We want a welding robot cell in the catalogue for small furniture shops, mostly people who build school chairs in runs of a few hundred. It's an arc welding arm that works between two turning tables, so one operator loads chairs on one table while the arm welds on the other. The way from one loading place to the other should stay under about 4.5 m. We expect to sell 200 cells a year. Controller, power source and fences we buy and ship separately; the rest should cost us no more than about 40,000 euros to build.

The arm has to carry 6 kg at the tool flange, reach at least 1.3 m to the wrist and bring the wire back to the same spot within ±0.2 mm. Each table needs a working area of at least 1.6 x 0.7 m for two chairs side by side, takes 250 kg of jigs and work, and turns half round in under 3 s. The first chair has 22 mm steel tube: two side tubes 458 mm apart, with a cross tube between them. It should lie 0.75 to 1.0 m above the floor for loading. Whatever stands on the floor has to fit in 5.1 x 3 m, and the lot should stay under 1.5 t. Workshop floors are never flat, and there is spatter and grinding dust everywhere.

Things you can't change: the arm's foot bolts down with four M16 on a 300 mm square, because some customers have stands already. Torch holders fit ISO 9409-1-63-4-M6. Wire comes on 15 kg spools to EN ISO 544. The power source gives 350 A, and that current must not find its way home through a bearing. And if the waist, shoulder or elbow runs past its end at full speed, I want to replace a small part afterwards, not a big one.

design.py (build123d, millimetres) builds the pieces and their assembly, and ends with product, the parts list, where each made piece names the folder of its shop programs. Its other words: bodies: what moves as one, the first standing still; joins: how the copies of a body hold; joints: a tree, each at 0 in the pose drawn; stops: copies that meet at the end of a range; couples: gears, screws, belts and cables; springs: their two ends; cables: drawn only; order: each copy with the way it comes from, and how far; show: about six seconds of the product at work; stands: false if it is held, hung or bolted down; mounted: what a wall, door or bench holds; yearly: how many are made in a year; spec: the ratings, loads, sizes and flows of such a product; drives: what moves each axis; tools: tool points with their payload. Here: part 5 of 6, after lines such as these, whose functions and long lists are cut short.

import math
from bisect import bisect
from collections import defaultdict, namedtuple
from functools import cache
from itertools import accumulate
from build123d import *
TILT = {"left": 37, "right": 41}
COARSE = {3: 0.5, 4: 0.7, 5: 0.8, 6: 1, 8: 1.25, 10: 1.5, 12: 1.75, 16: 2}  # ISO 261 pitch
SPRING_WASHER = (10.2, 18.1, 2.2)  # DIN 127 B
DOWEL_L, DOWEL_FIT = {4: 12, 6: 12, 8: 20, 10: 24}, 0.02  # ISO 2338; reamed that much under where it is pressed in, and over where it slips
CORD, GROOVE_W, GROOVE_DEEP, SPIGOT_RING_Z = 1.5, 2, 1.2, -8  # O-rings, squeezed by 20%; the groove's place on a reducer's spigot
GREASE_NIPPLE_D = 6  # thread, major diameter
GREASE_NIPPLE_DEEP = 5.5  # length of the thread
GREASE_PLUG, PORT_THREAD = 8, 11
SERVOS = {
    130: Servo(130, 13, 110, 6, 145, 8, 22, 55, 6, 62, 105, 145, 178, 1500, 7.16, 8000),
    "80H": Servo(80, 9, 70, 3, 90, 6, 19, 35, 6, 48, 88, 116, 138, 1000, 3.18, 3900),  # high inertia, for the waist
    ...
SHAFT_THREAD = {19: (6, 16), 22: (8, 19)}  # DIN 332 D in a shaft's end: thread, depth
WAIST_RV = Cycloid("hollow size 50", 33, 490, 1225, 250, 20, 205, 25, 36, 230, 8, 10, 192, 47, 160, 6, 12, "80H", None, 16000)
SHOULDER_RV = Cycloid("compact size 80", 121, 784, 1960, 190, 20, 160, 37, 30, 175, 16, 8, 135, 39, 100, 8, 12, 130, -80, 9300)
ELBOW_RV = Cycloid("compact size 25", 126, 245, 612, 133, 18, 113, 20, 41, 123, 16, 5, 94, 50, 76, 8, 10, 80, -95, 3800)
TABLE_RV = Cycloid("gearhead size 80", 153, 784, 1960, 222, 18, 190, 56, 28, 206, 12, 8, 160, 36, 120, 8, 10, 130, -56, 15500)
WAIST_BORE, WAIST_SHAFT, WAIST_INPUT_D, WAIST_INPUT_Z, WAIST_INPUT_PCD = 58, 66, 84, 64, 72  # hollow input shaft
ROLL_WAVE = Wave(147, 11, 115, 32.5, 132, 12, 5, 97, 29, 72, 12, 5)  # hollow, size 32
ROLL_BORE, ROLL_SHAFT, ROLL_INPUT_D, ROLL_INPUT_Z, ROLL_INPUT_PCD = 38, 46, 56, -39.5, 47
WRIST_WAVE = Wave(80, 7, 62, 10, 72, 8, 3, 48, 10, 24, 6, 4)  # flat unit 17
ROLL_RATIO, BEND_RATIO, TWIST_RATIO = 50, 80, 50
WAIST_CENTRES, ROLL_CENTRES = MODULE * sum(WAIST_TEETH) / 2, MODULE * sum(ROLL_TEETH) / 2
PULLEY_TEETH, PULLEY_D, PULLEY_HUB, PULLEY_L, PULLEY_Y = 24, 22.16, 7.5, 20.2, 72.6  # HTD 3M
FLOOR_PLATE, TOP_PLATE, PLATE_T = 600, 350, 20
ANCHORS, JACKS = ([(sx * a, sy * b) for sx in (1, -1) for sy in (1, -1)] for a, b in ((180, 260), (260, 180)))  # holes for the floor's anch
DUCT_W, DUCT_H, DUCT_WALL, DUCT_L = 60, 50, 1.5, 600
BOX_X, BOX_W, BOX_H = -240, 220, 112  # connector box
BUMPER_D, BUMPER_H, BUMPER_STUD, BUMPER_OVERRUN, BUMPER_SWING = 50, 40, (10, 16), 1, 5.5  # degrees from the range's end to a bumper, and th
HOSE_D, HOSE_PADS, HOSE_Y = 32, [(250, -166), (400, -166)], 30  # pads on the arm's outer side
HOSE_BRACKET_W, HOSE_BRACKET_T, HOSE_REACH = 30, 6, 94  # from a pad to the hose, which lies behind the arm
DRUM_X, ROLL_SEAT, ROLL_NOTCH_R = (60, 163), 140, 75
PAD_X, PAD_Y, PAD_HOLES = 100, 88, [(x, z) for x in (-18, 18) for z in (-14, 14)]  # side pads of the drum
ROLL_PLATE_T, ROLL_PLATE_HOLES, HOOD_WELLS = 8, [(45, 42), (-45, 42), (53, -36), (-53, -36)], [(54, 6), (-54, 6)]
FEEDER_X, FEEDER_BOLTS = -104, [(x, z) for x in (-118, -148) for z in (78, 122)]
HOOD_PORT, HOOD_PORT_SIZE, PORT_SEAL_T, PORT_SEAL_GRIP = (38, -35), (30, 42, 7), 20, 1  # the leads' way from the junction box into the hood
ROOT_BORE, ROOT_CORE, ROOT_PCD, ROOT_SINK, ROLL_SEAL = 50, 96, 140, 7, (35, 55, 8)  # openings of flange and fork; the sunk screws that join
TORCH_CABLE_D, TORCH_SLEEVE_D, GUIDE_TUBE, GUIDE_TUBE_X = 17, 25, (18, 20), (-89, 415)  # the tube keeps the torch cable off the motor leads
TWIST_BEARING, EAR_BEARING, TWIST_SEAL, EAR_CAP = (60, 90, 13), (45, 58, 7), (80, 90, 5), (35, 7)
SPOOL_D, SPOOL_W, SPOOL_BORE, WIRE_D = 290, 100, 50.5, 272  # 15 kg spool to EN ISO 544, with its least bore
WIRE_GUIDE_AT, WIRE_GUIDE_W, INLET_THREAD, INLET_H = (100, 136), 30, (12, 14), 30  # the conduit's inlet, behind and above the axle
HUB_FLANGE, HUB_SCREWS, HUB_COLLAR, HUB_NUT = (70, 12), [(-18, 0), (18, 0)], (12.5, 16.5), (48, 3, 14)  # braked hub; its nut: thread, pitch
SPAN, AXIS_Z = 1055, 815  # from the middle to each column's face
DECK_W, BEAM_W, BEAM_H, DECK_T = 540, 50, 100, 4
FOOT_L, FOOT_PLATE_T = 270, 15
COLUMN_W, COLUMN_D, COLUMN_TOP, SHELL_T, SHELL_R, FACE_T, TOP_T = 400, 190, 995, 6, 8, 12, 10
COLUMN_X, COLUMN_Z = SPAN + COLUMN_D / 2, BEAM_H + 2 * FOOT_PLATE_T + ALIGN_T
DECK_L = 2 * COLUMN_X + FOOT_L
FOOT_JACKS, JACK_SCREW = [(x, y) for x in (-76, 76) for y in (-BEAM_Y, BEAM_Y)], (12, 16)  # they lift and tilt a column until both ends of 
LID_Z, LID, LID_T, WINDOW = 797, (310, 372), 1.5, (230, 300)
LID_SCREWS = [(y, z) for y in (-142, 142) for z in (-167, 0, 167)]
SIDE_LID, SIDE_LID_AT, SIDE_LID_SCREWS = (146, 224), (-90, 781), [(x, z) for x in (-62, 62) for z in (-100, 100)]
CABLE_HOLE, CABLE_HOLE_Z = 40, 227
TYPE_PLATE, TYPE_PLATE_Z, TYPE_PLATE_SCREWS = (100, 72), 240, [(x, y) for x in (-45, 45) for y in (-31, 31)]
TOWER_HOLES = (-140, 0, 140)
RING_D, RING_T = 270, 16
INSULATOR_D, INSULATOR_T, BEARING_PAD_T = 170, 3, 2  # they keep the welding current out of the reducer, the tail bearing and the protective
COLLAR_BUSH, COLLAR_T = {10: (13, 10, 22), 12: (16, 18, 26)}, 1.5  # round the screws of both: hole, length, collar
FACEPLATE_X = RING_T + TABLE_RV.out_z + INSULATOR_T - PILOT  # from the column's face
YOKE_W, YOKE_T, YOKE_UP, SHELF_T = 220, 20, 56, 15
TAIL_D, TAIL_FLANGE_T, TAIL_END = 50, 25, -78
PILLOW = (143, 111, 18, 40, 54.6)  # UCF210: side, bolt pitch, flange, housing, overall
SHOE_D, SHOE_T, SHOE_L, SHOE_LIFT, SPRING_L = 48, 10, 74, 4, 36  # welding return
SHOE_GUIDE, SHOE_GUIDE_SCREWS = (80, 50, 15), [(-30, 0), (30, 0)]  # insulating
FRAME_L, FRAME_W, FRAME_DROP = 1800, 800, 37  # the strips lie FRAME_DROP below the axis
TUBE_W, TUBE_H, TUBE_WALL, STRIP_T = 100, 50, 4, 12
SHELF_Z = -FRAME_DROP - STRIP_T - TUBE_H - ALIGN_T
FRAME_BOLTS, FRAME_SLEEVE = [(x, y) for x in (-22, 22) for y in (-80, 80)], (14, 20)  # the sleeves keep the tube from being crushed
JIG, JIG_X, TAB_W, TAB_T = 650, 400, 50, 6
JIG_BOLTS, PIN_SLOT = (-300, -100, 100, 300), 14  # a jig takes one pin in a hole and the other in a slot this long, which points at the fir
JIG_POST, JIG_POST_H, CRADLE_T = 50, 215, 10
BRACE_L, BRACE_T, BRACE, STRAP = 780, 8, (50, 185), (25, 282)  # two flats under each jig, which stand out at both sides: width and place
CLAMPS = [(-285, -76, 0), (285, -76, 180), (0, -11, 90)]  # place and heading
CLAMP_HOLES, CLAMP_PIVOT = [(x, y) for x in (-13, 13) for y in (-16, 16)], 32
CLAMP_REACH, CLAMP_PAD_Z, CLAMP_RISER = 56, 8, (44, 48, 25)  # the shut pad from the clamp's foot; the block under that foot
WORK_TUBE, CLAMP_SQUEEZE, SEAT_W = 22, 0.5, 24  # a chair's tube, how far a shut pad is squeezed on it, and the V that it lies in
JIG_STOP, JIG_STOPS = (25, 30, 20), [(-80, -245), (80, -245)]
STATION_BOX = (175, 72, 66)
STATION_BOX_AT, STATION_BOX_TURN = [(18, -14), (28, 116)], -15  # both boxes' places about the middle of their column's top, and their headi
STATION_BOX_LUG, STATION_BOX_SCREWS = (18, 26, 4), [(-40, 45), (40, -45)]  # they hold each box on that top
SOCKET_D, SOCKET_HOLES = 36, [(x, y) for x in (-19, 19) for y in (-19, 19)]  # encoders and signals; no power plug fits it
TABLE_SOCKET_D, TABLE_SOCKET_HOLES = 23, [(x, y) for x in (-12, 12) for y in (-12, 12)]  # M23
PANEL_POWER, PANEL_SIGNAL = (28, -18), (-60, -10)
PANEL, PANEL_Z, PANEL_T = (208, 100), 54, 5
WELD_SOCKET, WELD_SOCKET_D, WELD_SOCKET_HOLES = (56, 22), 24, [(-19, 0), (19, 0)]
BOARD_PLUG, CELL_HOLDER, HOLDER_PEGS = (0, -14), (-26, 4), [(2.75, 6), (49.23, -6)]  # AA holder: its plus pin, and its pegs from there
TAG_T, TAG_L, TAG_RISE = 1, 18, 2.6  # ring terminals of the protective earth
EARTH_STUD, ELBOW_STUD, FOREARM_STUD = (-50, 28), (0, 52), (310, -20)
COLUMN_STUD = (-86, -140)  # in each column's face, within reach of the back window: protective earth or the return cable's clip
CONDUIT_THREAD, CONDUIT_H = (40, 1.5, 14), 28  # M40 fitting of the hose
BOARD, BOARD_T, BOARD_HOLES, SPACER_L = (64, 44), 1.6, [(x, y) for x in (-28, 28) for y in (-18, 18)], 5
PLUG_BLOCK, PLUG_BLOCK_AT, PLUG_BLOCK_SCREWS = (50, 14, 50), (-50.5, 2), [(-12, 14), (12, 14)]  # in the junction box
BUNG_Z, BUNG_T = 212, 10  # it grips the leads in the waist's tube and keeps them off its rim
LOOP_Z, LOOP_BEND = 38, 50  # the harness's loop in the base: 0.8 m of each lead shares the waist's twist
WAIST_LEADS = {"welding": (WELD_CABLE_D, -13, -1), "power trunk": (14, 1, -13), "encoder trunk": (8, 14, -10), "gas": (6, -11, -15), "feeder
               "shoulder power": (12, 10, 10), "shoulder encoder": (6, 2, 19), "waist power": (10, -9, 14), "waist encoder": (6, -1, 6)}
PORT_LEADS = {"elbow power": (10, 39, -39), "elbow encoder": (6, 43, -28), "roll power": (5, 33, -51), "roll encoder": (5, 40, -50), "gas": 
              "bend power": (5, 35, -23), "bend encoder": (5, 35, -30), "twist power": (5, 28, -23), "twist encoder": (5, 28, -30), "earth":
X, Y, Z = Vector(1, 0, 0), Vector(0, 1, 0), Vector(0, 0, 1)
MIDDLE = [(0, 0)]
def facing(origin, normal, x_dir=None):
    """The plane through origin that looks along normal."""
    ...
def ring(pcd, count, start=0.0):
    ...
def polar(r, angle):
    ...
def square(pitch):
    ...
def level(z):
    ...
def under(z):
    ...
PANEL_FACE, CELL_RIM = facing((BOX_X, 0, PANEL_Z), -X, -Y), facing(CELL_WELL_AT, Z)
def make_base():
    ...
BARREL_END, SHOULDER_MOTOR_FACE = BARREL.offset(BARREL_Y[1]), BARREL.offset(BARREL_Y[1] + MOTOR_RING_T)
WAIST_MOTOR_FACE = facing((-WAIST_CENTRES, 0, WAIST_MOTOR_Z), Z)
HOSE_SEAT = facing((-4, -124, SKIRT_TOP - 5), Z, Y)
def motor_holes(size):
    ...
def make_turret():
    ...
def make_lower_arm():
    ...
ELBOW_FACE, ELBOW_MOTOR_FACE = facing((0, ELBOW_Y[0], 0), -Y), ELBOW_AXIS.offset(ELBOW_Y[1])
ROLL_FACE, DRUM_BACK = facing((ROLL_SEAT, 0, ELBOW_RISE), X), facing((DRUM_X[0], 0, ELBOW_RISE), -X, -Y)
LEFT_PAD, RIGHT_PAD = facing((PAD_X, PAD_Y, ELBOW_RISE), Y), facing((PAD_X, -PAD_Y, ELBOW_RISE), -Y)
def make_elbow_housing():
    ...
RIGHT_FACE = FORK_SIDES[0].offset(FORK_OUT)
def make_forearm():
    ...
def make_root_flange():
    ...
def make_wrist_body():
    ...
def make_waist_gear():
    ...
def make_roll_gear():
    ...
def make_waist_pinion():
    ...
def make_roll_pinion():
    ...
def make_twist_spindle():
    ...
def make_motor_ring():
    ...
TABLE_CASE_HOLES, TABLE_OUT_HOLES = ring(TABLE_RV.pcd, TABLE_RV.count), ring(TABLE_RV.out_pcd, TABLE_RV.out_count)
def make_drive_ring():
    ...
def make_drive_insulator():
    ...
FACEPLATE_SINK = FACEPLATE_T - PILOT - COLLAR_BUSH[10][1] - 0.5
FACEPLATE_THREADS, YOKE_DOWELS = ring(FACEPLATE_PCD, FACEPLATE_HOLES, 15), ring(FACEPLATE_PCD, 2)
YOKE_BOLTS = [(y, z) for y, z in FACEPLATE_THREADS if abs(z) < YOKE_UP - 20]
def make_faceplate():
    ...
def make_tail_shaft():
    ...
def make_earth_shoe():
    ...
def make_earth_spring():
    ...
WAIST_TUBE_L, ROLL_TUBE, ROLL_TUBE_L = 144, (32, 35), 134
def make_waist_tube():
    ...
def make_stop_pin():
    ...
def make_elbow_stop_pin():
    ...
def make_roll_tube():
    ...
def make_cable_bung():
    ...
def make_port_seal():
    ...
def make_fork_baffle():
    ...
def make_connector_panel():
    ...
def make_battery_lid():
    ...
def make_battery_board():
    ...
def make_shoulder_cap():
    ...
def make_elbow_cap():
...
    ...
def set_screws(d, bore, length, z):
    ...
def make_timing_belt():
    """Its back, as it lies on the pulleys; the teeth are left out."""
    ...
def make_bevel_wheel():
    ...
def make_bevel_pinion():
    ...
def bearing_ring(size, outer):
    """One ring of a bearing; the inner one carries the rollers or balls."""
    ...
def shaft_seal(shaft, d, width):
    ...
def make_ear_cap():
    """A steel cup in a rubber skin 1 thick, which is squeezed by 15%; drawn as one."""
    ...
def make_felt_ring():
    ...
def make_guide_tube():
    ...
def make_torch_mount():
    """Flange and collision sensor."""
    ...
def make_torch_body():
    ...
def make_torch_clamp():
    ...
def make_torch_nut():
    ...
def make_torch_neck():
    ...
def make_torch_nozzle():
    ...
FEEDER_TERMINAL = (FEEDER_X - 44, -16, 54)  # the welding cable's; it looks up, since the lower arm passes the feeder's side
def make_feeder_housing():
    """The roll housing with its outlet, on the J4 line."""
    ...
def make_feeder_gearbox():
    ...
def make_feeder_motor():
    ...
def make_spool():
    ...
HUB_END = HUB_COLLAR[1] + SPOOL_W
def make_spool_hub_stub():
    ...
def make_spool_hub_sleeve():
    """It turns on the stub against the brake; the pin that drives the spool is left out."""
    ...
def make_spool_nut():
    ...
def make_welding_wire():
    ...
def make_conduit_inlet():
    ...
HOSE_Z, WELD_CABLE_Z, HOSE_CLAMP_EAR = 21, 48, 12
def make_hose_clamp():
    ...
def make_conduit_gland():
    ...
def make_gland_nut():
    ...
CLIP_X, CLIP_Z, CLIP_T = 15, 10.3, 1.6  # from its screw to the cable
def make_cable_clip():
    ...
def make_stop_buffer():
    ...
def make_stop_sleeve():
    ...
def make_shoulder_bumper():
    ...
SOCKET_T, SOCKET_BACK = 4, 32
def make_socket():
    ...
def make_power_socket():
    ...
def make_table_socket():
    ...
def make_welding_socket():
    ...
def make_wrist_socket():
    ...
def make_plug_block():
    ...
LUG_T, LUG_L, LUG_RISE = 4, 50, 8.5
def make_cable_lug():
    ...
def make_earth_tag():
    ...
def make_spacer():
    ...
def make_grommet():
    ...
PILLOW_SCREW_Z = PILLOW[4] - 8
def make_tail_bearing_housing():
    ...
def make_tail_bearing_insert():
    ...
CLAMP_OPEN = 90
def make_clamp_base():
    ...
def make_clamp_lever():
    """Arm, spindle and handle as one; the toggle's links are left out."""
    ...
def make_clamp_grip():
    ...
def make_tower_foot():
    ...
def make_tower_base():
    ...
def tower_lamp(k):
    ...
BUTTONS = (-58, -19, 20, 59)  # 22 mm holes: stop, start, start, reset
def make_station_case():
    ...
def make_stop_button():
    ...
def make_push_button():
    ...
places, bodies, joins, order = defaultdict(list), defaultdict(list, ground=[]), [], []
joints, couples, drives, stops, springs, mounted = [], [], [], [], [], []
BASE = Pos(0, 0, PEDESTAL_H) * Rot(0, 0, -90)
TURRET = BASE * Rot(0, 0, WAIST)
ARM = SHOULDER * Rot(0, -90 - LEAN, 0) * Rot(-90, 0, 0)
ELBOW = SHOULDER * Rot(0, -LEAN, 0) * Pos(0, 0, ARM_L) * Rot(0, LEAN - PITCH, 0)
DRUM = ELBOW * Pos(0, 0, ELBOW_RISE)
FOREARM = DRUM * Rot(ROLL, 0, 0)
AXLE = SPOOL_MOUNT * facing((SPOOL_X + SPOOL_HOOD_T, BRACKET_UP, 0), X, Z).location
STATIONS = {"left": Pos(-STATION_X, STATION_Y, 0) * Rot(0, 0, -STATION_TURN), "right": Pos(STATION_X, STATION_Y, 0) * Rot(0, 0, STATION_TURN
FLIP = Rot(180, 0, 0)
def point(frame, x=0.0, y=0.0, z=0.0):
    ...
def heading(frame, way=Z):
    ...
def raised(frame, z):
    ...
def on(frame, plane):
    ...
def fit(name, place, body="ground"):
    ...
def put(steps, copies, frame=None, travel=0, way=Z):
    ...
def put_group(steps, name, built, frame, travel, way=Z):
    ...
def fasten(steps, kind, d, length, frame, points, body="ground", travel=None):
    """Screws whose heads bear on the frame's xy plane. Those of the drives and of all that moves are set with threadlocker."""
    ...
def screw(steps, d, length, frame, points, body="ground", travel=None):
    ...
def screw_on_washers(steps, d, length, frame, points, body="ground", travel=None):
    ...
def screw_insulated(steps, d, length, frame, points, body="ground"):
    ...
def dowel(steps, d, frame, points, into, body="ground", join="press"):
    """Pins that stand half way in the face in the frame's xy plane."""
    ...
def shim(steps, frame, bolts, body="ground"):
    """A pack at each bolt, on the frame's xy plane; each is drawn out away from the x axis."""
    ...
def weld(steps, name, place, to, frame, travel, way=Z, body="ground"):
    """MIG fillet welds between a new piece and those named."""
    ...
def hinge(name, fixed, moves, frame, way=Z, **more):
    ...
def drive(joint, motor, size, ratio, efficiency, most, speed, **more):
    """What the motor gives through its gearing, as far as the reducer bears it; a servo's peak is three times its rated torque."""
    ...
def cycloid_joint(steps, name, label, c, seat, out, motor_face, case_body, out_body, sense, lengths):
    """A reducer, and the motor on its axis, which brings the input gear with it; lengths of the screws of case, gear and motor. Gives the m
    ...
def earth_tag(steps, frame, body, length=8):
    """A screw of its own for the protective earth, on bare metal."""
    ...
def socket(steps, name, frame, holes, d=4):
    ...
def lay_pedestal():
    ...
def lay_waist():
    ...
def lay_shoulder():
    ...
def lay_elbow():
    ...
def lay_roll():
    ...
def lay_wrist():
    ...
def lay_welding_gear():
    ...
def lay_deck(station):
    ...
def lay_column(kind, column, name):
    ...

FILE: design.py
def lay_jig(name, jig, body, strips):
    steps, half, bed = [], (JIG - TUBE_W) / 2, raised(jig, TUBE_H + CRADLE_T)
    near, left, right, far = (jig * Rot(0, 0, turn) * Pos(0, -half, TUBE_H / 2) for turn in (0, -90, 90, 180))
    first = put(steps, fit("Jig side", near, body))
    ends = [weld(steps, "Jig side", at, [first], jig, 60, body=body) for at in (left, right)]
    sides = [first, weld(steps, "Jig side", far, ends, jig, 60, body=body)]
    for side, tube, tab in zip((-1, 1), sides, ("Jig tab", "Slotted tab")):
        weld(steps, tab, jig * Pos(0, side * TAB_Y, 0), [tube], jig, 20, Y * side, body)
    for side, tube in zip((-1, 1), ends):
        post = weld(steps, "Jig post", jig * Pos(side * POST_AT, -POST_AT, JIG_POST_H / 2) * Rot(0, 90, 0), [first, tube], jig, 60, body=body)
        fork = jig * Pos(side * POST_AT, -POST_AT, JIG_POST_H + CRADLE_T / 2) * Rot(0, 90 - side * 90, 0)
        weld(steps, "Post saddle", raised(fork, -CRADLE_T / 2), [post], jig, 20, body=body)
    for flat, (_, y) in (("Jig brace", BRACE), ("Jig strap", STRAP)):
        weld(steps, flat, jig * Pos(0, y, -BRACE_T), ends, jig, 20, -Z, body)
    for x, y in JIG_STOPS:
        weld(steps, "Jig stop", jig * Pos(x, y, TUBE_H), [first], jig, 20, body=body)
    for y in RAIL_Y:
        weld(steps, "Jig rail", jig * Pos(0, y + RAIL_T / 2, 0) * Rot(90, 0, 0), ends, jig, 60, body=body)
    cradle = weld(steps, "Jig cradle", raised(jig, TUBE_H), ends, jig, 20, body=body)
    for side, tube in zip((-1, 1), ends):
        weld(steps, "Jig block", jig * Pos(side * (WORK_X + (SEAT_W + BLOCK_T) / 2) - BLOCK_T / 2, 12, TUBE_H) * Rot(0, 90, 0) * Rot(0, 0, 90), [tube], jig, 40, body=body)
    for x, y, turn in SEATS:
        weld(steps, "Jig seat", bed * Pos(x, y) * Rot(0, 0, turn) * Pos(0, BLOCK_T / 2) * Rot(90, 0, 0), [cradle], jig, 40, body=body)
    for x, y, turn in CLAMPS:
        weld(steps, "Clamp riser", bed * Pos(x, y) * Rot(0, 0, turn), [cradle], jig, 40, body=body)
    for side, strip in zip((-1, 1), strips):
        dowel(order, 10, jig, [(0, side * TAB_Y)], strip, body)
    put_group(order, name, steps, jig, 30)
    fasten(order, "Bolt", 10, 16, raised(jig, TAB_T), [(x, side * TAB_Y) for x in JIG_BOLTS for side in (-1, 1)], body)
    for k, (x, y, turn) in enumerate(CLAMPS, 1):
        at, lever = bed * Pos(x, y, CLAMP_RISER[2]) * Rot(0, 0, turn), f"{name} clamp {k}"
        clamp = [fit("Clamp base", at, body), fit("Clamp lever", at, lever), fit("Clamp grip", at, lever)]
        put(order, clamp, at, 30)
        screw(order, 5, 12, raised(at, 3), CLAMP_HOLES, body)
        hinge(lever, body, lever, raised(at, CLAMP_PIVOT), -Y, range=[0, CLAMP_OPEN], holds_by=clamp[:2])


def lay_earth_contact(side, tail, shaft):
    """A sprung brass shoe on the end of the tail shaft takes the welding current; the two faces run in conductive grease."""
    name, inside, steps = f"{side} earth shoe", on(tail, facing((-FACE_T, 0, AXIS_Z), -X)), []
    upright, guided = inside * Rot(0, 0, 90), []
    at = raised(upright, -TAIL_END - FACE_T)
    shoe = put(steps, fit("Earth shoe", at, name))
    spring = put(steps, fit("Earth spring", raised(at, SHOE_T)), inside, SHOE_L)
    put(guided, fit("Earth bracket", upright * Rot(90, 0, 0)))
    guide = put(guided, fit("Shoe guide", raised(at, SHOE_T + SPRING_L)), inside, EARTH_H, -Z)
    screw(guided, 6, 16, raised(upright, EARTH_H + EARTH_T), SHOE_GUIDE_SCREWS)
    put_group(steps, f"{side} shoe guide", guided, inside, EARTH_H + 20)
    put(steps, fit("Cable lug", earth_lug(tail), name), inside, 10)
    put(steps, fit("Spring washer", raised(earth_lug(tail), LUG_T), name), inside, 15)
    screw(steps, 10, 25, raised(earth_lug(tail), LUG_T + SPRING_WASHER[2]), MIDDLE, name)
    put_group(order, f"{side} earth contact", steps, inside, 190)
    screw(order, 6, 16, raised(upright, EARTH_T), EARTH_BOLTS)
    put(order, fit("Cable clip", column_stud(tail)), inside, 20)
    screw(order, 5, 10, raised(column_stud(tail), CLIP_T), MIDDLE)
    joints.append({"name": name, "type": "slide", "on": "ground", "moves": name, "at": point(at, z=SHOE_T + SPRING_L), "axis": heading(at), "range": [0, SHOE_LIFT]})
    stops.extend([{"joint": name, "at": 0, "between": [shoe, shaft]}, {"joint": name, "at": SHOE_LIFT, "between": [shoe, guide]}])
    springs.append({"copy": spring, "from": [name, point(at, z=SHOE_T)], "to": ["ground", point(at, z=SHOE_T + SPRING_L)]})


def lay_positioner(side):
    station, name, c = STATIONS[side], f"{side} frame", TABLE_RV
    head, tail = columns(side)
    turning = raised(station, AXIS_Z) * Rot(TILT[side], 0, 0)
    ends = [turning * Pos(SPAN, 0, 0) * Rot(0, 0, 180), turning * Pos(-SPAN, 0, 0)]
    spindle = [on(end, facing((0, 0, 0), X)) for end in ends]
    lay_deck(station)
    hinge(name, "ground", name, turning * Pos(SPAN - RING_T, 0, 0), X, range=[-360 - TILT[side], 360 - TILT[side]])

    lay_column("Drive", head, f"{side} drive column")
    face = on(head, facing((0, 0, AXIS_Z), X))
    seat = raised(face, RING_T)
    put(order, fit("Drive ring", face), face, 20)
    motor = cycloid_joint(order, name, "Table", c, seat, raised(spindle[0], RING_T), table_motor(head), "ground", name, -1, (45, 35, 25))
    earth_tag(order, column_stud(head), "ground")
    drive(name, motor, 130, c.ratio, 0.8, (c.rated, c.peak), 99)
    back = on(head, facing((-COLUMN_D, 0, LID_Z), -X))
    put(order, fit("Motor cover", back * Rot(90, 0, 0)), back, 50)
    fasten(order, "Button screw", 6, 8, raised(back, LID_T), LID_SCREWS)
    hatch = on(raised(head, SHELL_MID), SIDE_FACE)
    put(order, fit("Side lid", hatch), hatch, 10)
    fasten(order, "Button screw", 6, 8, raised(hatch, LID_T), SIDE_LID_SCREWS)
    wall = on(raised(head, SHELL_MID), SOCKET_FACE)
    socket(order, "Socket", wall * Pos(*DRIVE_SIGNAL), SOCKET_HOLES)
    socket(order, "Table socket", wall * Pos(*DRIVE_POWER), TABLE_SOCKET_HOLES, 3)
    sign = on(head, facing((-COLUMN_D, 0, TYPE_PLATE_Z), -X))
    put(order, fit("Type plate", sign), sign, 5)
    fasten(order, "Button screw", 3, 6, raised(sign, 1), TYPE_PLATE_SCREWS)

    shell = lay_column("Tail", tail, f"{side} tail column")
    inside = on(tail, facing((-FACE_T, 0, AXIS_Z), -X))
    put(order, fit("Bearing pad", inside), inside, 190)
    pad = raised(inside, BEARING_PAD_T)
    put(order, [fit("Tail bearing housing", pad), fit("Tail bearing insert", pad, name), fit("Tail bearing set screws", pad, name)], inside, 190)
    screw_insulated(order, 12, 35, raised(pad, PILLOW[2]), square(PILLOW[1]))
    lay_earth_contact(side, tail, put(order, fit("Tail shaft", spindle[1], name), spindle[1], 90))
    grommet = fit("Grommet", on(tail, facing((-COLUMN_D, 0, CABLE_HOLE_Z), -X)))
    put(order, grommet, inside, 15)
    joins.append([grommet, shell, "snap"])
    back = on(tail, facing((-COLUMN_D, 0, LID_Z), -X))
    put(order, fit("Flat lid", back), back, 10)
    fasten(order, "Button screw", 6, 8, raised(back, LID_T), LID_SCREWS)

    put(order, fit("Drive insulator", raised(spindle[0], RING_T + c.out_z), name), spindle[0], 20)
    for end, axis, kind, fix in zip(ends, spindle, ("Drive", "Tail"), (screw_insulated, screw_on_washers)):
        faceplate = put(order, fit(f"{kind} faceplate", raised(axis, FACEPLATE_X), name), axis, 20)
        fix(order, c.out_screw, 30, raised(axis, YOKE_X - FACEPLATE_SINK), TABLE_OUT_HOLES, name)
        dowel(order, 10, raised(axis, YOKE_X), YOKE_DOWELS, faceplate, name)
        steps, shelf_at = [], end * Pos(FRAME_END + TUBE_W / 2, 0, SHELF_Z - SHELF_T)
        upright = put(steps, fit("Yoke plate", raised(axis, YOKE_X), name))
        shelf = weld(steps, "Yoke shelf", shelf_at, [upright], axis, 20, body=name)
        for y in (-RIB_Y, RIB_Y):
            weld(steps, "Yoke rib", end * Pos(YOKE_X + YOKE_T, y + RIB_T / 2, SHELF_Z) * Rot(90, 0, 0), [upright, shelf], axis, 80, body=name)
        put_group(order, f"{side} {kind.lower()} yoke", steps, axis, 20)
        screw(order, 12, 40, raised(axis, YOKE_X + YOKE_T), YOKE_BOLTS, name)
        shim(order, raised(shelf_at, SHELF_T), FRAME_BOLTS, name)  # picked so that the frame lies on both shelves unsprung, and the tail shaft runs true

    top, steps, mid = raised(turning, -FRAME_DROP), [], -STRIP_T - TUBE_H / 2
    x, y = (FRAME_L - TUBE_W) / 2, (FRAME_W - TUBE_W) / 2
    first, strips = put(steps, fit("Frame side", top * Pos(0, -y, mid), name)), []
    short = [weld(steps, "Frame end", top * Pos(k * x, 0, mid) * Rot(0, 0, k * 90), [first], top, 60, body=name) for k in (-1, 1)]
    long = [first, weld(steps, "Frame side", top * Pos(0, y, mid) * Rot(0, 0, 180), short, top, 60, body=name)]
    for k, side_tube, end_tube in zip((-1, 1), long, short):
        for u, v in FRAME_BOLTS:
            weld(steps, "Frame sleeve", top * Pos(k * x + u, v, -STRIP_T - TUBE_H), [end_tube], top, 60, body=name)
        strips.append(weld(steps, "Side strip", top * Pos(0, k * y, -STRIP_T), [side_tube], top, 20, body=name))
        weld(steps, "End strip", top * Pos(k * x, 0, -STRIP_T), [end_tube], top, 20, body=name)
    put_group(order, name, steps, top, 260)
    for end in ends:
        screw_on_washers(order, 12, 80, end * Pos(FRAME_END + TUBE_W / 2, 0, SHELF_Z - SHELF_T) * FLIP, FRAME_BOLTS, name)
    for k, x in enumerate((-JIG_X, JIG_X), 1):
        lay_jig(f"{side} jig {k}", top * Pos(x, 0, 0), name, strips)

    put(order, [fit(f"Tower {part}", TOWERS[side]) for part in ("foot", "base", "green lamp", "amber lamp", "red lamp", "cap")], station, 20)


def lay_controls():
    """The two operators' stations are screwed to the right positioner's tail column; ducts on the floor take the cables to the cabinets."""
    for at in BUTTON_BOXES:
        tops = [at * Pos(x, 0, STATION_BOX[2] + 6) for x in BUTTONS]
        put(order, [fit("Station case", at), fit("Stop button", tops[0]), fit("White button", tops[1]), fit("Green button", tops[2]), fit("White button", tops[3])], at, 20)
        screw_on_washers(order, 5, 12, raised(at, STATION_BOX_LUG[2]), STATION_BOX_SCREWS)
    for at in DUCTS:
        mounted.append(put(order, fit("Cable duct", raised(at, DUCT_H / 2)), at, 20))  # they only lie on the floor


def table_motor(head):
    return on(head, facing((RING_T + TABLE_RV.motor_z, 0, AXIS_Z), X, -Z))


def earth_lug(tail):
    return on(tail, facing((TAIL_END - SHOE_L, 0, AXIS_Z), -X, -Y)) * Rot(0, 0, 50)


def column_stud(column):
    return on(column, facing((-FACE_T, COLUMN_STUD[0], AXIS_Z + COLUMN_STUD[1]), -X, -Y))


def columns(side):
    """The drive column's and the tail column's frames: on the floor under the face, x toward the middle."""
    return STATIONS[side] * Pos(SPAN, 0, 0) * Rot(0, 0, 180), STATIONS[side] * Pos(-SPAN, 0, 0)


BASE_BOARD = on(BASE, CELL_RIM) * Rot(0, 180, 0)
BASE_TAG = on(BASE, PANEL_FACE) * Pos(*EARTH_STUD) * FLIP * Rot(0, 0, 90)
ELBOW_TAG = on(ELBOW, DRUM_BACK) * Pos(*ELBOW_STUD, ROLL_PLATE_T) * Rot(0, 0, 90)
FOREARM_TAG = on(FOREARM, RIGHT_FACE) * Pos(*FOREARM_STUD) * Rot(0, 0, 90)
WIRE_GUIDE = AXLE * Pos(0, 0, HUB_COLLAR[1] + SPOOL_W / 2) * Rot(0, 0, 180)
WIRE_INLET = on(WIRE_GUIDE, INLET_SEAT)
WAIST_MOTOR = on(TURRET, facing(WAIST_MOTOR_FACE.origin, -Z, -X))
SHOULDER_MOTOR = on(TURRET, facing(SHOULDER_MOTOR_FACE.origin, -Y, -Z))
ELBOW_MOTOR = on(ELBOW, facing(ELBOW_MOTOR_FACE.origin, -Y, -X))
ROLL_MOTOR = on(DRUM, facing((DRUM_X[0] - ROLL_PLATE_T, 0, -ROLL_CENTRES), X, -Y))
TOWERS = {"left": STATIONS["left"] * Pos(-COLUMN_X, TOWER_HOLES[2], COLUMN_TOP), "right": STATIONS["right"] * Pos(COLUMN_X, TOWER_HOLES[1], COLUMN_TOP)}
BUTTON_BOXES = [STATIONS["right"] * Pos(x - COLUMN_X, y, COLUMN_TOP) * Rot(0, 0, STATION_BOX_TURN) for x, y in STATION_BOX_AT]
DUCTS = [Pos(-445, 655, 0) * Rot(0, 0, 131), STATIONS["right"] * Pos(-DECK_L / 2 - DUCT_L / 2 + 20, DECK_W / 2 + 35, 0), STATIONS["right"] * Pos(-DECK_L / 2 - 75, DECK_W / 2 - DUCT_L / 2, 0) * Rot(0, 0, 90)]

lay_pedestal()
lay_waist()
lay_shoulder()
lay_elbow()
lay_roll()
lay_wrist()
lay_welding_gear()
lay_positioner("left")
lay_positioner("right")
lay_controls()

# ================================================================ list of pieces
pieces, shapes = {}, {}
STEEL, WHITE, BLACK, RED, JIG_BLACK = "mild steel S235", "#e6e8ea paint", "black paint", "#c8200f paint", "#2a2b2d paint"


def made(name, make, material, finish, folder=None):
    shapes[name] = make
    pieces[name] = {"folder": folder or make.__name__.removeprefix("make_"), "material": material, "finish": finish}


def bought(name, make, sold_as, material=None, finish=None, grams=None, threads=(), **more):
    shapes[name] = make
    pieces[name] = {key: value for key, value in dict(bought=sold_as, material=material, finish=finish, grams=grams, threads=list(threads), **more).items() if value}


def threads(at, points, d, depth, male=False):
    return [{"male": male, "d": d, "pitch": COARSE[d], "from": point(at.location, x, y), "to": point(at.location, x, y, -depth)} for x, y in points]


def fine_thread(d, pitch, z0, z1, male=False):
    return [{"male": male, "d": d, "pitch": pitch, "from": [0, 0, z0], "to": [0, 0, z1]}]


def radial_threads(d, bore, length, z, male):
    return [t for way in (X, Y) for t in threads(facing(way * (bore / 2 + length) + Z * z, way), MIDDLE, d, length, male)]


made("Base", make_base, "cast iron", BLACK)
made("Turret", make_turret, "cast iron", WHITE)
for title, make in (("Lower arm", make_lower_arm), ("Elbow housing", make_elbow_housing), ("Forearm", make_forearm), ("Wrist body", make_wrist_body), ("Junction box", make_junction_box)):
    made(title, make, "aluminium A356", WHITE)
for title, make in (("Waist gear", make_waist_gear), ("Waist pinion", make_waist_pinion), ("Roll gear", make_roll_gear), ("Roll pinion", make_roll_pinion)):
    made(title, make, "case-hardening steel 16MnCr5", "bright steel")
for title, make in (("Elbow hood", make_elbow_hood), ("Belt cover", make_belt_cover)):
    made(title, make, "ABS V0", WHITE)
for title, make in (("Shoulder cap", make_shoulder_cap), ("Elbow cap", make_elbow_cap), ("Junction lid", make_junction_lid), ("Feeder bracket", make_feeder_bracket),
                    ("Hose bracket", make_hose_bracket), ("Spool hood", make_spool_hood), ("Wire guide", make_wire_guide), ("Motor ring", make_motor_ring)):
    made(title, make, STEEL, WHITE)
for title, make in (("Roll motor plate", make_roll_motor_plate), ("Bearing retainer", make_bearing_retainer)):
    made(title, make, "aluminium 6061-T6", "aluminium")
for title, make in (("Wrist motor plate", make_wrist_motor_plate), ("Connector panel", make_connector_panel), ("Earth bracket", make_earth_bracket), ("Cable duct", make_cable_duct),
                    ("Side strip", make_side_strip), ("End strip", make_end_strip)):
    made(title, make, STEEL, "bright steel" if "strip" in title else "zinc steel")
for title, make in (("Floor plate", make_floor_plate), ("Pedestal post", make_pedestal_post), ("Pedestal gusset", make_pedestal_gusset), ("Pedestal top", make_pedestal_top),
                    ("Spool bracket", make_spool_bracket), ("Frame sleeve", make_frame_sleeve), ("Drive ring", make_drive_ring), ("Battery lid", make_battery_lid),
                    ("Deck beam", make_deck_beam), ("Deck crossbeam", make_deck_crossbeam), ("Deck pad", make_deck_pad), ("Deck sheet", make_deck_sheet),
                    ("Yoke plate", make_yoke_plate), ("Yoke shelf", make_yoke_shelf), ("Yoke rib", make_yoke_rib), ("Frame side", make_frame_side), ("Frame end", make_frame_end)):
    made(title, make, STEEL, BLACK)
for title, make in (("Column foot", make_column_foot), ("Drive shell", make_drive_shell), ("Tail shell", make_tail_shell), ("Drive face", make_drive_face), ("Tail face", make_tail_face),
                    ("Column top", make_column_top), ("Station top", make_station_top), ("Motor cover", make_motor_cover), ("Flat lid", make_flat_lid), ("Side lid", make_side_lid)):
    made(title, make, STEEL, RED)
for title, make in (("Jig side", make_jig_side), ("Jig tab", make_jig_tab), ("Slotted tab", make_slotted_tab), ("Jig post", make_jig_post), ("Post saddle", make_post_saddle),
                    ("Jig cradle", make_jig_cradle), ("Jig rail", make_jig_rail), ("Jig block", make_jig_block), ("Jig seat", make_jig_seat), ("Jig stop", make_jig_stop),
                    ("Jig brace", make_jig_brace), ("Jig strap", make_jig_strap),
                    ("Clamp riser", make_clamp_riser)):
    made(title, make, STEEL, JIG_BLACK)
pieces["Floor plate"]["threads"] = threads(level(PLATE_T), JACKS, 16, PLATE_T)
pieces["Column foot"]["threads"] = threads(level(FOOT_PLATE_T), FOOT_JACKS, JACK_SCREW[0], FOOT_PLATE_T)
made("Root flange", make_root_flange, "aluminium 6061-T6", WHITE)
made("Alignment shim", make_alignment_shim, "steel DC01", "bright steel")
made("Waist tube", make_waist_tube, "stainless steel 304", "stainless steel")
made("Stop pin", make_stop_pin, "structural steel S355", "blackened steel")
made("Elbow stop pin", make_elbow_stop_pin, "structural steel S355", "blackened steel")
made("Roll tube", make_roll_tube, "stainless steel 304", "stainless steel")
made("Twist spindle", make_twist_spindle, "alloy steel 42CrMo4", "bright steel")
made("Tail shaft", make_tail_shaft, "steel C45", "bright steel")
made("Drive faceplate", make_faceplate, "steel C45", "#a39252 paint")
made("Tail faceplate", make_faceplate, "steel C45", BLACK)
made("Earth shoe", make_earth_shoe, "brass C360", "brass")
made("Earth spring", make_earth_spring, "spring steel", "bright steel")
for title, make in (("Wheel shim", make_wheel_shim), ("Pinion shim", make_pinion_shim)):
    made(title, make, "stainless steel 304", "stainless steel")
for title, make in (("Drive insulator", make_drive_insulator), ("Bearing pad", make_bearing_pad), ("Shoe guide", make_shoe_guide)):
    made(title, make, "phenolic laminate", "#4a2c18 plastic")
for title, make in (("Cable bung", make_cable_bung), ("Port seal", make_port_seal), ("Junction gasket", make_junction_gasket), ("Fork baffle", make_fork_baffle)):
    made(title, make, "rubber EPDM", "black rubber")
made("Type plate", make_type_plate, "aluminium 5052-H32", "aluminium")
made("Battery board", make_battery_board, "FR4", "green plastic")

for size, motor in SERVOS.items():
    rpm = int(round(motor.watts / motor.torque * 30 / math.pi, -2))
    sold = f"AC servo motor {motor.side} mm, {motor.watts} W, {motor.torque} N m, 200 V, {rpm} rpm rated and {2 * rpm} at most, oil-tight shaft, with 24 V holding brake and absolute encoder"
    in_shaft = threads(level(motor.shaft_l), MIDDLE, *SHAFT_THREAD[motor.shaft]) if motor.shaft in SHAFT_THREAD else ()
    for part, make, share, material, finish in (("stator", servo_stator, 0.55, "aluminium and electrical steel", BLACK), ("rotor", servo_rotor, 0.2, "steel", "bright steel"),
                                                ("brake", servo_brake, 0.2, "steel", BLACK), ("encoder", servo_encoder, 0.05, "aluminium", BLACK)):
        bought(f"Servo {size} {part}", lambda make=make, motor=motor: make(motor), sold, material, finish, round(share * motor.grams), in_shaft if part == "rotor" else ())
for title, rv, finish, shaft_grams in (("Waist", WAIST_RV, "grey steel", 800), ("Shoulder", SHOULDER_RV, "grey steel", 400), ("Elbow", ELBOW_RV, WHITE, 230), ("Table", TABLE_RV, "blackened steel", 300)):
    sold = f"cycloidal reducer, {rv.kind}, {rv.ratio} to 1, {rv.rated} N m, sealed at its output, with its angular contact main bearings"
    in_case = threads(under(0), ring(rv.pcd, rv.count), rv.screw, rv.flange_t) if rv is WAIST_RV else threads(under(-rv.below), motor_holes(rv.motor), 8, 16) if rv is TABLE_RV else ()
    bought(f"{title} reducer case", lambda rv=rv: cycloid_case(rv), sold, "alloy steel", finish, round(0.35 * rv.grams), in_case)
    bought(f"{title} reducer carrier", lambda rv=rv: cycloid_carrier(rv), sold, "alloy steel", "grey steel", round(0.65 * rv.grams) - shaft_grams,
           threads(level(rv.out_z), ring(rv.out_pcd, rv.out_count), rv.out_screw, OUT_THREAD) if rv.motor_z else ())
    bought(f"{title} reducer input", (lambda rv=rv: cycloid_input(rv)) if rv.motor_z else make_waist_reducer_input, sold, "alloy steel", "bright steel", shaft_grams,
           () if rv.motor_z else threads(level(WAIST_INPUT_Z), ring(WAIST_INPUT_PCD, 6), 4, 10))
sold = f"strain wave reducer, size 32 with hollow shaft and spigot output, {ROLL_RATIO} to 1, 76 N m, bore {ROLL_BORE}"
bought("Roll reducer housing", make_roll_reducer_housing, sold, "alloy steel", "grey steel", 3060)
bought("Roll reducer output", make_roll_reducer_output, sold, "bearing steel", "bright steel", 900, threads(level(ROLL_WAVE.out_z), ring(ROLL_WAVE.out_pcd, ROLL_WAVE.out_count), 5, 10))
bought("Roll reducer input", make_roll_reducer_input, sold, "alloy steel", "bright steel", 400, threads(under(ROLL_INPUT_Z), ring(ROLL_INPUT_PCD, 6), 4, 6))
for title, ratio in (("Bend", BEND_RATIO), ("Twist", TWIST_RATIO)):
    sold = f"strain wave reducer, flat unit 17, {ratio} to 1, with crossed roller bearing and input shaft"
    bought(f"{title} reducer housing", wrist_wave_housing, sold, "alloy steel", "grey steel", 280)
    bought(f"{title} reducer output", wrist_wave_output, sold, "bearing steel", "bright steel", 120, threads(level(WRIST_WAVE.out_z), ring(WRIST_WAVE.out_pcd, WRIST_WAVE.out_count), 4, 8))
    bought(f"{title} reducer input", wrist_wave_input, sold, "alloy steel", "bright steel", 70)
sold = "timing pulley HTD 3M, 24 teeth, 9 mm belt, bore 8"
bought("Timing pulley", make_timing_pulley, sold, "aluminium 6061", "aluminium", 14, radial_threads(4, 8, 4, PULLEY_HUB / 2, False))
bought("Pulley set screws", lambda: set_screws(4, 8, 3, PULLEY_HUB / 2), sold, "steel 45H", "black steel", 0.5, radial_threads(4, 8, 3, PULLEY_HUB / 2, True))
bought("Timing belt", make_timing_belt, "timing belt round-tooth 3 mm, 9 wide, endless, 732 long, 244 teeth", "rubber", "black rubber", 14, flexible=True)
bought("Bevel wheel", make_bevel_wheel, "bevel gear module 1.5, 54 teeth, case-hardened and lapped", "alloy steel", "bright steel", 830)
bought("Bevel pinion", make_bevel_pinion, "bevel gear module 1.5, 36 teeth, case-hardened and lapped", "alloy steel", "bright steel", 220)
for title, size, sold, grams in (("Twist", TWIST_BEARING, "crossed roller bearing 60 x 90 x 13, 24.3 kN", 150), ("Ear", EAR_BEARING, "sealed ball bearing 6809, 45 x 58 x 7", 20)):
    for part in ("inner", "outer"):
        bought(f"{title} bearing {part} ring", lambda size=size, part=part: bearing_ring(size, part == "outer"), sold, "bearing steel 100Cr6", "bright steel", grams)
for title, size, grams in (("Twist seal", TWIST_SEAL, 8), ("Roll seal", ROLL_SEAL, 20)):
    bought(title, lambda size=size: shaft_seal(*size), "rotary shaft seal {} x {} x {}, nbr".format(*size), "rubber", "black rubber", grams)
bought("Ear cap", make_ear_cap, "bore sealing cap 35 x 7, nbr on steel", "rubber", "black rubber", 8)
bought("Felt ring", make_felt_ring, "felt sealing ring 30 x 37 x 6.5", "felt", "grey felt", 1)
bought("Grease nipple", make_grease_nipple_nipple, "grease nipple M6, DIN 71412 A, straight", "zinc steel", "zinc steel", 3.1, threads(level(0), MIDDLE, GREASE_NIPPLE_D, GREASE_NIPPLE_DEEP, True))
bought("Grease plug", lambda: set_screw(GREASE_PLUG, 8), f"ISO4026 M{GREASE_PLUG}x8", finish="zinc steel")
bought("Guide tube", make_guide_tube, "PTFE tube 18 x 20, cut to length", "PTFE", "white plastic", 65)
bought("Torch mount", make_torch_mount, "insulated torch holder with collision sensor, for a hollow wrist to ISO 9409-1-63-4-M6", "aluminium", "aluminium", 480, threads(level(68), MIDDLE, 16, 18))
sold = "air-cooled robot MIG torch 350 A, 22 degree neck"
for part, make, material, finish, grams in (("body", make_torch_body, "brass", "brass", 450), ("clamp", make_torch_clamp, "PA6-GF30", "black plastic", 90),
                                            ("nut", make_torch_nut, "brass", "brass", 150), ("neck", make_torch_neck, "copper", "black rubber", 160), ("nozzle", make_torch_nozzle, "copper", "#6b5a3c paint", 130)):
    bought(f"Torch {part}", make, sold, material, finish, grams, threads(level(68), MIDDLE, 16, 18, True) if part == "body" else ())
sold = "four-roll wire feeder 24 V 80 W with gas valve"
bought("Feeder housing", make_feeder_housing, sold, "PA6-GF30", "#7a1c24 plastic", 1600)
bought("Feeder motor", make_feeder_motor, sold, "steel", BLACK, 1300)
bought("Feeder gearbox", make_feeder_gearbox, sold, "aluminium", "aluminium", 1100, threads(facing((0, PAD_Y, 0), Y), [(x, -z) for x, z in FEEDER_BOLTS], 6, 12))
sold = "spool of coppered welding wire 1.0 mm, 15 kg"
bought("Spool", make_spool, sold, "PS", "black plastic", 700)
bought("Welding wire", make_welding_wire, sold, "steel", "copper", 15000)
sold = "spool hub with friction brake, for 15 kg spools"
bought("Spool hub stub", make_spool_hub_stub, sold, "steel", "zinc steel", 680, threads(under(0), HUB_SCREWS, 8, HUB_FLANGE[1]))
bought("Spool hub sleeve", make_spool_hub_sleeve, sold, "PA6-GF30", "black plastic", 220, fine_thread(*HUB_NUT[:2], HUB_END - 5, HUB_END + HUB_NUT[2], True))
bought("Spool nut", make_spool_nut, "fluted hand nut M48 x 3 of a spool hub", "PA6-GF30", "black plastic", 45, fine_thread(*HUB_NUT[:2], 0, HUB_NUT[2]))
bought("Conduit inlet", make_conduit_inlet, "insulating bulkhead coupling M12 with ceramic eye, for an 8 mm liner", "PA6-GF30", "black plastic", 10, threads(level(0), MIDDLE, *INLET_THREAD, True))
bought("Inlet nut", lambda: thin_nut(INLET_THREAD[0]), "ISO4035 M12", finish="zinc steel")
bought("Hose clamp", make_hose_clamp, "twin conduit holder for a 32 mm hose and a 16 mm cable", "PA6", "black plastic", 25)
bought("Conduit gland", make_conduit_gland, "conduit gland M40 x 1.5 for 32 mm corrugated hose", "PA6", "black plastic", 35, fine_thread(*CONDUIT_THREAD[:2], 0, -CONDUIT_THREAD[2], True))
bought("Gland nut", make_gland_nut, "gland locknut M40 x 1.5", "PA6", "black plastic", 9, fine_thread(*CONDUIT_THREAD[:2], 0, 8))
bought("Cable clip", make_cable_clip, "lined cable clamp for 16 mm cable, fixed by one M5 screw", "steel", "zinc steel", 8)
for size, (hole, length, _) in COLLAR_BUSH.items():
    bought(f"Collar bush M{size}", lambda size=size: collar_bush(size), f"insulating collar bush of epoxy glass, for an M{size} screw in a {hole} x {length} hole", "FR4", "#b8b070 plastic", 2)
bought("Stop buffer", make_stop_buffer, "polyurethane buffer sleeve 28 x 40, 90 Shore A, push fit on a 16 mm pin", "TPU", "black rubber", 20)
bought("Stop sleeve", make_stop_sleeve, "polyurethane buffer sleeve 28 x 64, 90 Shore A, push fit on a 20 mm pin", "TPU", "black rubber", 25)
bought("Shoulder bumper", make_shoulder_bumper, "impact bumper 50 x 40, solid polyurethane 55 Shore D on a steel plate with an M10 stud, 300 J at 14 mm", "TPU", "light grey plastic", 145,
       threads(level(0), MIDDLE, *BUMPER_STUD, True))
bought("Socket", make_socket, "keyed circular signal socket with square flange and cable clamp, shell 24, 37 contacts", "aluminium", "aluminium", 95)
bought("Power socket", make_power_socket, "modular bulkhead socket size 16 B, 500 V: 3 contacts of 40 A, 6 of 16 A, 36 of 10 A, earth and a 6 mm pneumatic contact", "aluminium", "aluminium", 260)
bought("Table socket", make_table_socket, "servo power socket M23 with square flange, 8 contacts, 630 V 30 A", "zinc", "zinc steel", 70)
bought("Welding socket", make_welding_socket, "insulated welding socket 400 A for 70 mm2, with cable clamp", "brass", "black plastic", 90)
bought("Wrist socket", make_wrist_socket, "panel coupler for a small servo's keyed power and encoder plugs, 250 V 5 A", "PA6", "white plastic", 10)
bought("Plug block", make_plug_block, "finger-safe terminal block with ten keyed plugs, 400 V 16 A", "PA6", "grey plastic", 60)
bought("Cable lug", make_cable_lug, "copper tube lug for 70 mm2 cable, 10.5 mm hole", "copper", "copper", 50)
bought("Spring washer", make_spring_washer, "spring lock washer M10, DIN 127 B, 10.2 x 18.1 x 2.2", "spring steel", "zinc steel", 2.5)
bought("Earth tag", make_earth_tag, "ring terminal for 4 mm2 protective earth, 5.3 mm hole", "copper", "zinc steel", 1.5)
bought("Floor anchor", make_floor_anchor, "wedge anchor M16 for concrete, with its washer and nut", "steel", "zinc steel")
bought("Lock nut", lambda: thin_nut(16), "ISO4035 M16", finish="zinc steel")
bought("Board spacer", make_spacer, "nylon spacer 3.2 x 6 x 5", "PA6", "white plastic", 0.2)
bought("Grommet", make_grommet, "rubber grommet for a 40 mm hole in 6 mm plate", "rubber", "black rubber", 9)
sold = "self-aligning ball bearing in a square cast housing, 50 mm bore, 111 mm bolt square, with two set screws"
bought("Tail bearing housing", make_tail_bearing_housing, sold, "cast iron", "green paint", 1670)
bought("Tail bearing insert", make_tail_bearing_insert, sold, "bearing steel 100Cr6", "bright steel", 780, radial_threads(10, TAIL_D, 6, PILLOW_SCREW_Z, False))
bought("Tail bearing set screws", lambda: set_screws(10, TAIL_D - 0.02, 8, PILLOW_SCREW_Z), sold, "steel 45H", "black steel", 8, radial_threads(10, TAIL_D, 8, PILLOW_SCREW_Z, True))
sold = "upright toggle clamp 1000 N, locking past centre"
bought("Clamp base", make_clamp_base, sold, "steel", "zinc steel", 110)
bought("Clamp lever", make_clamp_lever, sold, "steel", "zinc steel", 100)
bought("Clamp grip", make_clamp_grip, sold, "PVC", "#c8201a plastic", 15)
sold = "signal tower 60 mm, 24 V LED, red, amber and green, on a pole"
bought("Tower foot", make_tower_foot, sold, "aluminium", BLACK, 130, threads(level(0), MIDDLE, 10, TOP_T, True))
bought("Tower base", make_tower_base, sold, "ABS", "#e4e0d0 plastic", 260)
for k, (part, colour) in enumerate((("green lamp", "#1c7a50"), ("amber lamp", "#e8a020"), ("red lamp", "#a81c20"), ("cap", "#e4e0d0")), 2):
    bought(f"Tower {part}", lambda k=k: tower_lamp(k), sold, "PC", f"{colour} plastic", 10 if part == "cap" else 60)
sold = "control station 24 V with two-channel emergency stop and three push buttons, in a case with two fixing lugs for M5"
bought("Station case", make_station_case, sold, "ABS", "#dcd8c8 plastic", 420)
bought("Stop button", make_stop_button, sold, "PA6", "#d03020 plastic", 14)
bought("Green button", make_push_button, sold, "PA6", "#20b060 plastic", 3)
bought("White button", make_push_button, sold, "PA6", "white plastic", 3)
for size, length in DOWEL_L.items():
    bought(f"Dowel {size}x{length}", lambda size=size: dowel_pin(size), f"ISO2338 {size}x{length}", finish="bright steel")
for title in places:
    kind, _, size = title.rpartition(" M")
    if title.startswith("O-ring"):
        size = int(title.split()[1])
        bought(title, lambda size=size: o_ring(size), f"ORING {size}x{CORD}", "rubber NBR", "black rubber")
    elif title not in pieces:
        make, standard, finish = {"Screw": (cap_screw, "ISO4762", "black steel"), "Button screw": (button_screw, "ISO7380", "zinc steel"),
                                  "Set screw": (set_screw, "ISO4026", "black steel"), "Washer": (washer, "ISO7089", "zinc steel")}.get(kind, (hex_bolt, "ISO4017", "zinc steel"))
        bought(title, lambda make=make, size=size: make(*map(int, size.split("x"))), f"{standard} M{size}", finish=finish)


@cache
def piece(name):
    return shapes[name]()


# ================================================================ cables
EARTH = "green and yellow plastic"


def run(body, frame, *points):
    """Stations of a cable on one body: (x, y, z) in the frame, followed by the heading where that matters."""
    return [(body, Vector(point(frame, *p[:3])), Vector(heading(frame, Vector(p[3]))) if len(p) > 3 else None) for p in points]


def cable(d, *runs, finish="black rubber"):
    stations, through = [station for part in runs for station in part], []
    for k, (body, at, way) in enumerate(stations):
        if way is None:
            way = sum(((b[1] - a[1]).normalized() for a, b in zip(stations[max(k - 1, 0):k + 1], stations[max(k - 1, 0) + 1:k + 2])), Vector())
        through.append([body, [round(v, 2) for v in at], [round(v, 4) for v in way.normalized()]])
    cables.append({"d": d, "finish": finish, "through": through})


def plug(body, face, size, which):
    """A lead's end in a motor's power (0) or encoder (1) plug."""
    return run(body, face, (*plug_tips(SERVOS[size])[which], -X))


def earth_end(body, tag, way):
    return run(body, tag, (0, -TAG_L, TAG_RISE, way))


def behind(socket, u=0, v=0, way=X):
    """A lead's end in the back of a socket on the base's panel."""
    return run("ground", BASE, (BOX_X - PANEL_T + SOCKET_BACK, -socket[0] - u, PANEL_Z + socket[1] + v, way))


def waist_lead(name, start, *rest, **more):
    """From the panel in a loose loop round the base's floor, and up the waist's tube to the bung, which turns with the turret."""
    d, x, y = WAIST_LEADS[name]
    arcs = [(0, LOOP_BEND * (1 + math.sqrt(2)) - x, (240, 290, 345, 45)), (LOOP_BEND, LOOP_BEND - x, (112.5, 180))]
    loop = [(*(middle + v for v in polar(r, turn)), LOOP_Z + y, polar(1, turn + 90)) for middle, r, turns in arcs for turn in turns]
    cable(d, start, run("ground", TURRET, *loop, (x, y, LOOP_Z + LOOP_BEND, Z)), run("turret", TURRET, (x, y, BUNG_Z + BUNG_T, Z)), *rest, **more)


def through_the_port(name):
    _, x, z = PORT_LEADS[name]
    return run("elbow", DRUM, *[(x, depth - PAD_Y - JUNCTION_FLOOR, z, Y) for depth in (0, PORT_SEAL_T)])


def in_the_block(x, height, way):
    return run("elbow", on(ELBOW, RIGHT_PAD), (x - PAD_X, PLUG_BLOCK_AT[1] - PLUG_BLOCK[1] / 2, height, way))


def in_the_gland(u=0, v=0):
    return run("elbow", on(ELBOW, RIGHT_PAD), (JUNCTION_HOSE[0] + u, JUNCTION_HOSE[1] + v, JUNCTION_TOP + JUNCTION_LID_T - CONDUIT_THREAD[2], -Z))


def port_lead(name, *rest):
    """From its plug in the junction box through the port seal into the hood."""
    d, x, z = PORT_LEADS[name]
    cable(d, in_the_block(x, 2 - z, -Y), through_the_port(name), *rest)

def lay_base_cables():
    mouth = HOSE_SEAT.origin + Vector(0, 12, HOSE_Z)

    def into_the_hose(x, z):
        return run("turret", TURRET, (mouth.X + x, mouth.Y - 2, mouth.Z + z, -Y))

    waist_lead("waist power", behind(PANEL_POWER, 26, 8), run("turret", TURRET, (-12, 50, 272, (-0.3, 1, 0.3)), (-60, 80, 286, -X), (-132, 72, 293, (-1, -0.1, 0)), (-168, 36, 295, -Y)),
               plug("turret", WAIST_MOTOR, WAIST_RV.motor, 0))
    waist_lead("waist encoder", behind(PANEL_SIGNAL, 6, 6), run("turret", TURRET, (-8, 34, 305), (-50, 58, 346, -X), (-122, 50, 347), (-146, 24, 347, -Y)), plug("turret", WAIST_MOTOR, WAIST_RV.motor, 1))
    waist_lead("shoulder power", behind(PANEL_POWER, -12, 8), run("turret", TURRET, (12, 60, 278, Y), (44, 132, 276), (112, 156, 284, X)), plug("turret", SHOULDER_MOTOR, 130, 0))
    waist_lead("shoulder encoder", behind(PANEL_SIGNAL, -4, 8), run("turret", TURRET, (0, 64, 290, Y), (30, 180, 284), (110, 233, 300, X)), plug("turret", SHOULDER_MOTOR, 130, 1))
    waist_lead("power trunk", behind(PANEL_POWER, 6, -8), run("turret", TURRET, (0, -60, 269, -Y)), into_the_hose(0, 4))
    waist_lead("encoder trunk", behind(PANEL_SIGNAL, 0, -6), run("turret", TURRET, (13, -50, 258, -Y)), into_the_hose(4, -7))
    waist_lead("gas", behind(PANEL_POWER, 30, -8), run("turret", TURRET, (-11, -48, 266, -Y)), into_the_hose(-6, -6))
    waist_lead("feeder", behind(PANEL_POWER, -32, 0), run("turret", TURRET, (17, -46, 268, -Y)), into_the_hose(10, 1))
    cable(3, run("ground", BASE_BOARD, (*BOARD_PLUG, SPACER_L + BOARD_T + 7, Z), (*BOARD_PLUG, 48, Z)), behind(PANEL_SIGNAL, 2, 13, -X))
    cable(3.5, earth_end("ground", BASE_TAG, -Y), run("ground", BASE_TAG, (-7, -48, 21, (-0.2, -0.5, 1)), (18, -46, 61, (1, 0.3, -0.3))), behind(PANEL_POWER, -36, 12, -X), finish=EARTH)

    # The hose has a loop of 700 over the shoulder's axis and one of 610 at the elbow; both keep a radius of 100 through their joint's whole range.
    clamps, alongside = ([(x, HOSE_Y - HOSE_REACH, z + eye, X) for x, z in HOSE_PADS] for eye in (HOSE_Z, WELD_CABLE_Z))
    inlet = (*JUNCTION_HOSE, JUNCTION_TOP + JUNCTION_LID_T + CONDUIT_H)
    hose = [*run("turret", TURRET, (*mouth, -Y), (mouth.X, -134, mouth.Z, -Y), (108, -250, 264, (1, 0, 0.2)), (204, -202, 366, (0, 0.4, 1)), (72, -184, 488, (-1, -0.1, 0))), *run("lower arm", ARM, *clamps),
            *run("elbow", DRUM, (-80, -194, -282, (-0.7, -0.9, 1)), (-20, -316, -106, (1, 0.2, 0.8))), *run("elbow", on(ELBOW, RIGHT_PAD), (*inlet, -Z)), *in_the_gland()]
    cable(HOSE_D, hose)
    waist_lead("earth", earth_end("ground", BASE_TAG, -Y) + run("ground", BASE_TAG, (0, -42, 28, Z)), run("turret", TURRET, (8, -52, 276, -Y)), hose,
               through_the_port("earth"), run("elbow", DRUM, (38, -37, 2, Z), (42, -40, 40)), earth_end("elbow", ELBOW_TAG, Y), finish=EARTH)
    eye = HOSE_SEAT.origin + Z * WELD_CABLE_Z
    waist_lead("welding", behind(WELD_SOCKET), run("turret", TURRET, (-11, -60, 283, -Y), (eye.X, eye.Y + 10, eye.Z, -Y), (eye.X, eye.Y - 10, eye.Z, -Y)),
               run("turret", TURRET, (-14, -212, 228, (0.2, -0.2, -1)), (86, -206, 166, (1, 0.1, 0.3)), (174, -232, 310, (-0.1, -0.2, 1)), (82, -200, 432, (-1, 0.5, 0.5))),
               run("lower arm", ARM, *alongside),
               run("elbow", DRUM, (-92, -335, -195, (-0.1, -0.15, 1)), (-90, -262, 16, (-0.2, 1, 0.45)), (-96, -104, 140, (-0.45, 1, 0.15)), (*FEEDER_TERMINAL, -Z)))


def along_the_roll_tube(turn):
    """A lead's way between the guide tube and the roll tube."""
    y, z = polar((GUIDE_TUBE[1] + ROLL_TUBE[0]) / 4, turn)
    start = DRUM_X[0] - ROLL_PLATE_T
    return run("elbow", DRUM, (start, y, z, X)) + run("forearm", DRUM, (start + ROLL_TUBE_L + 2, y, z, X))
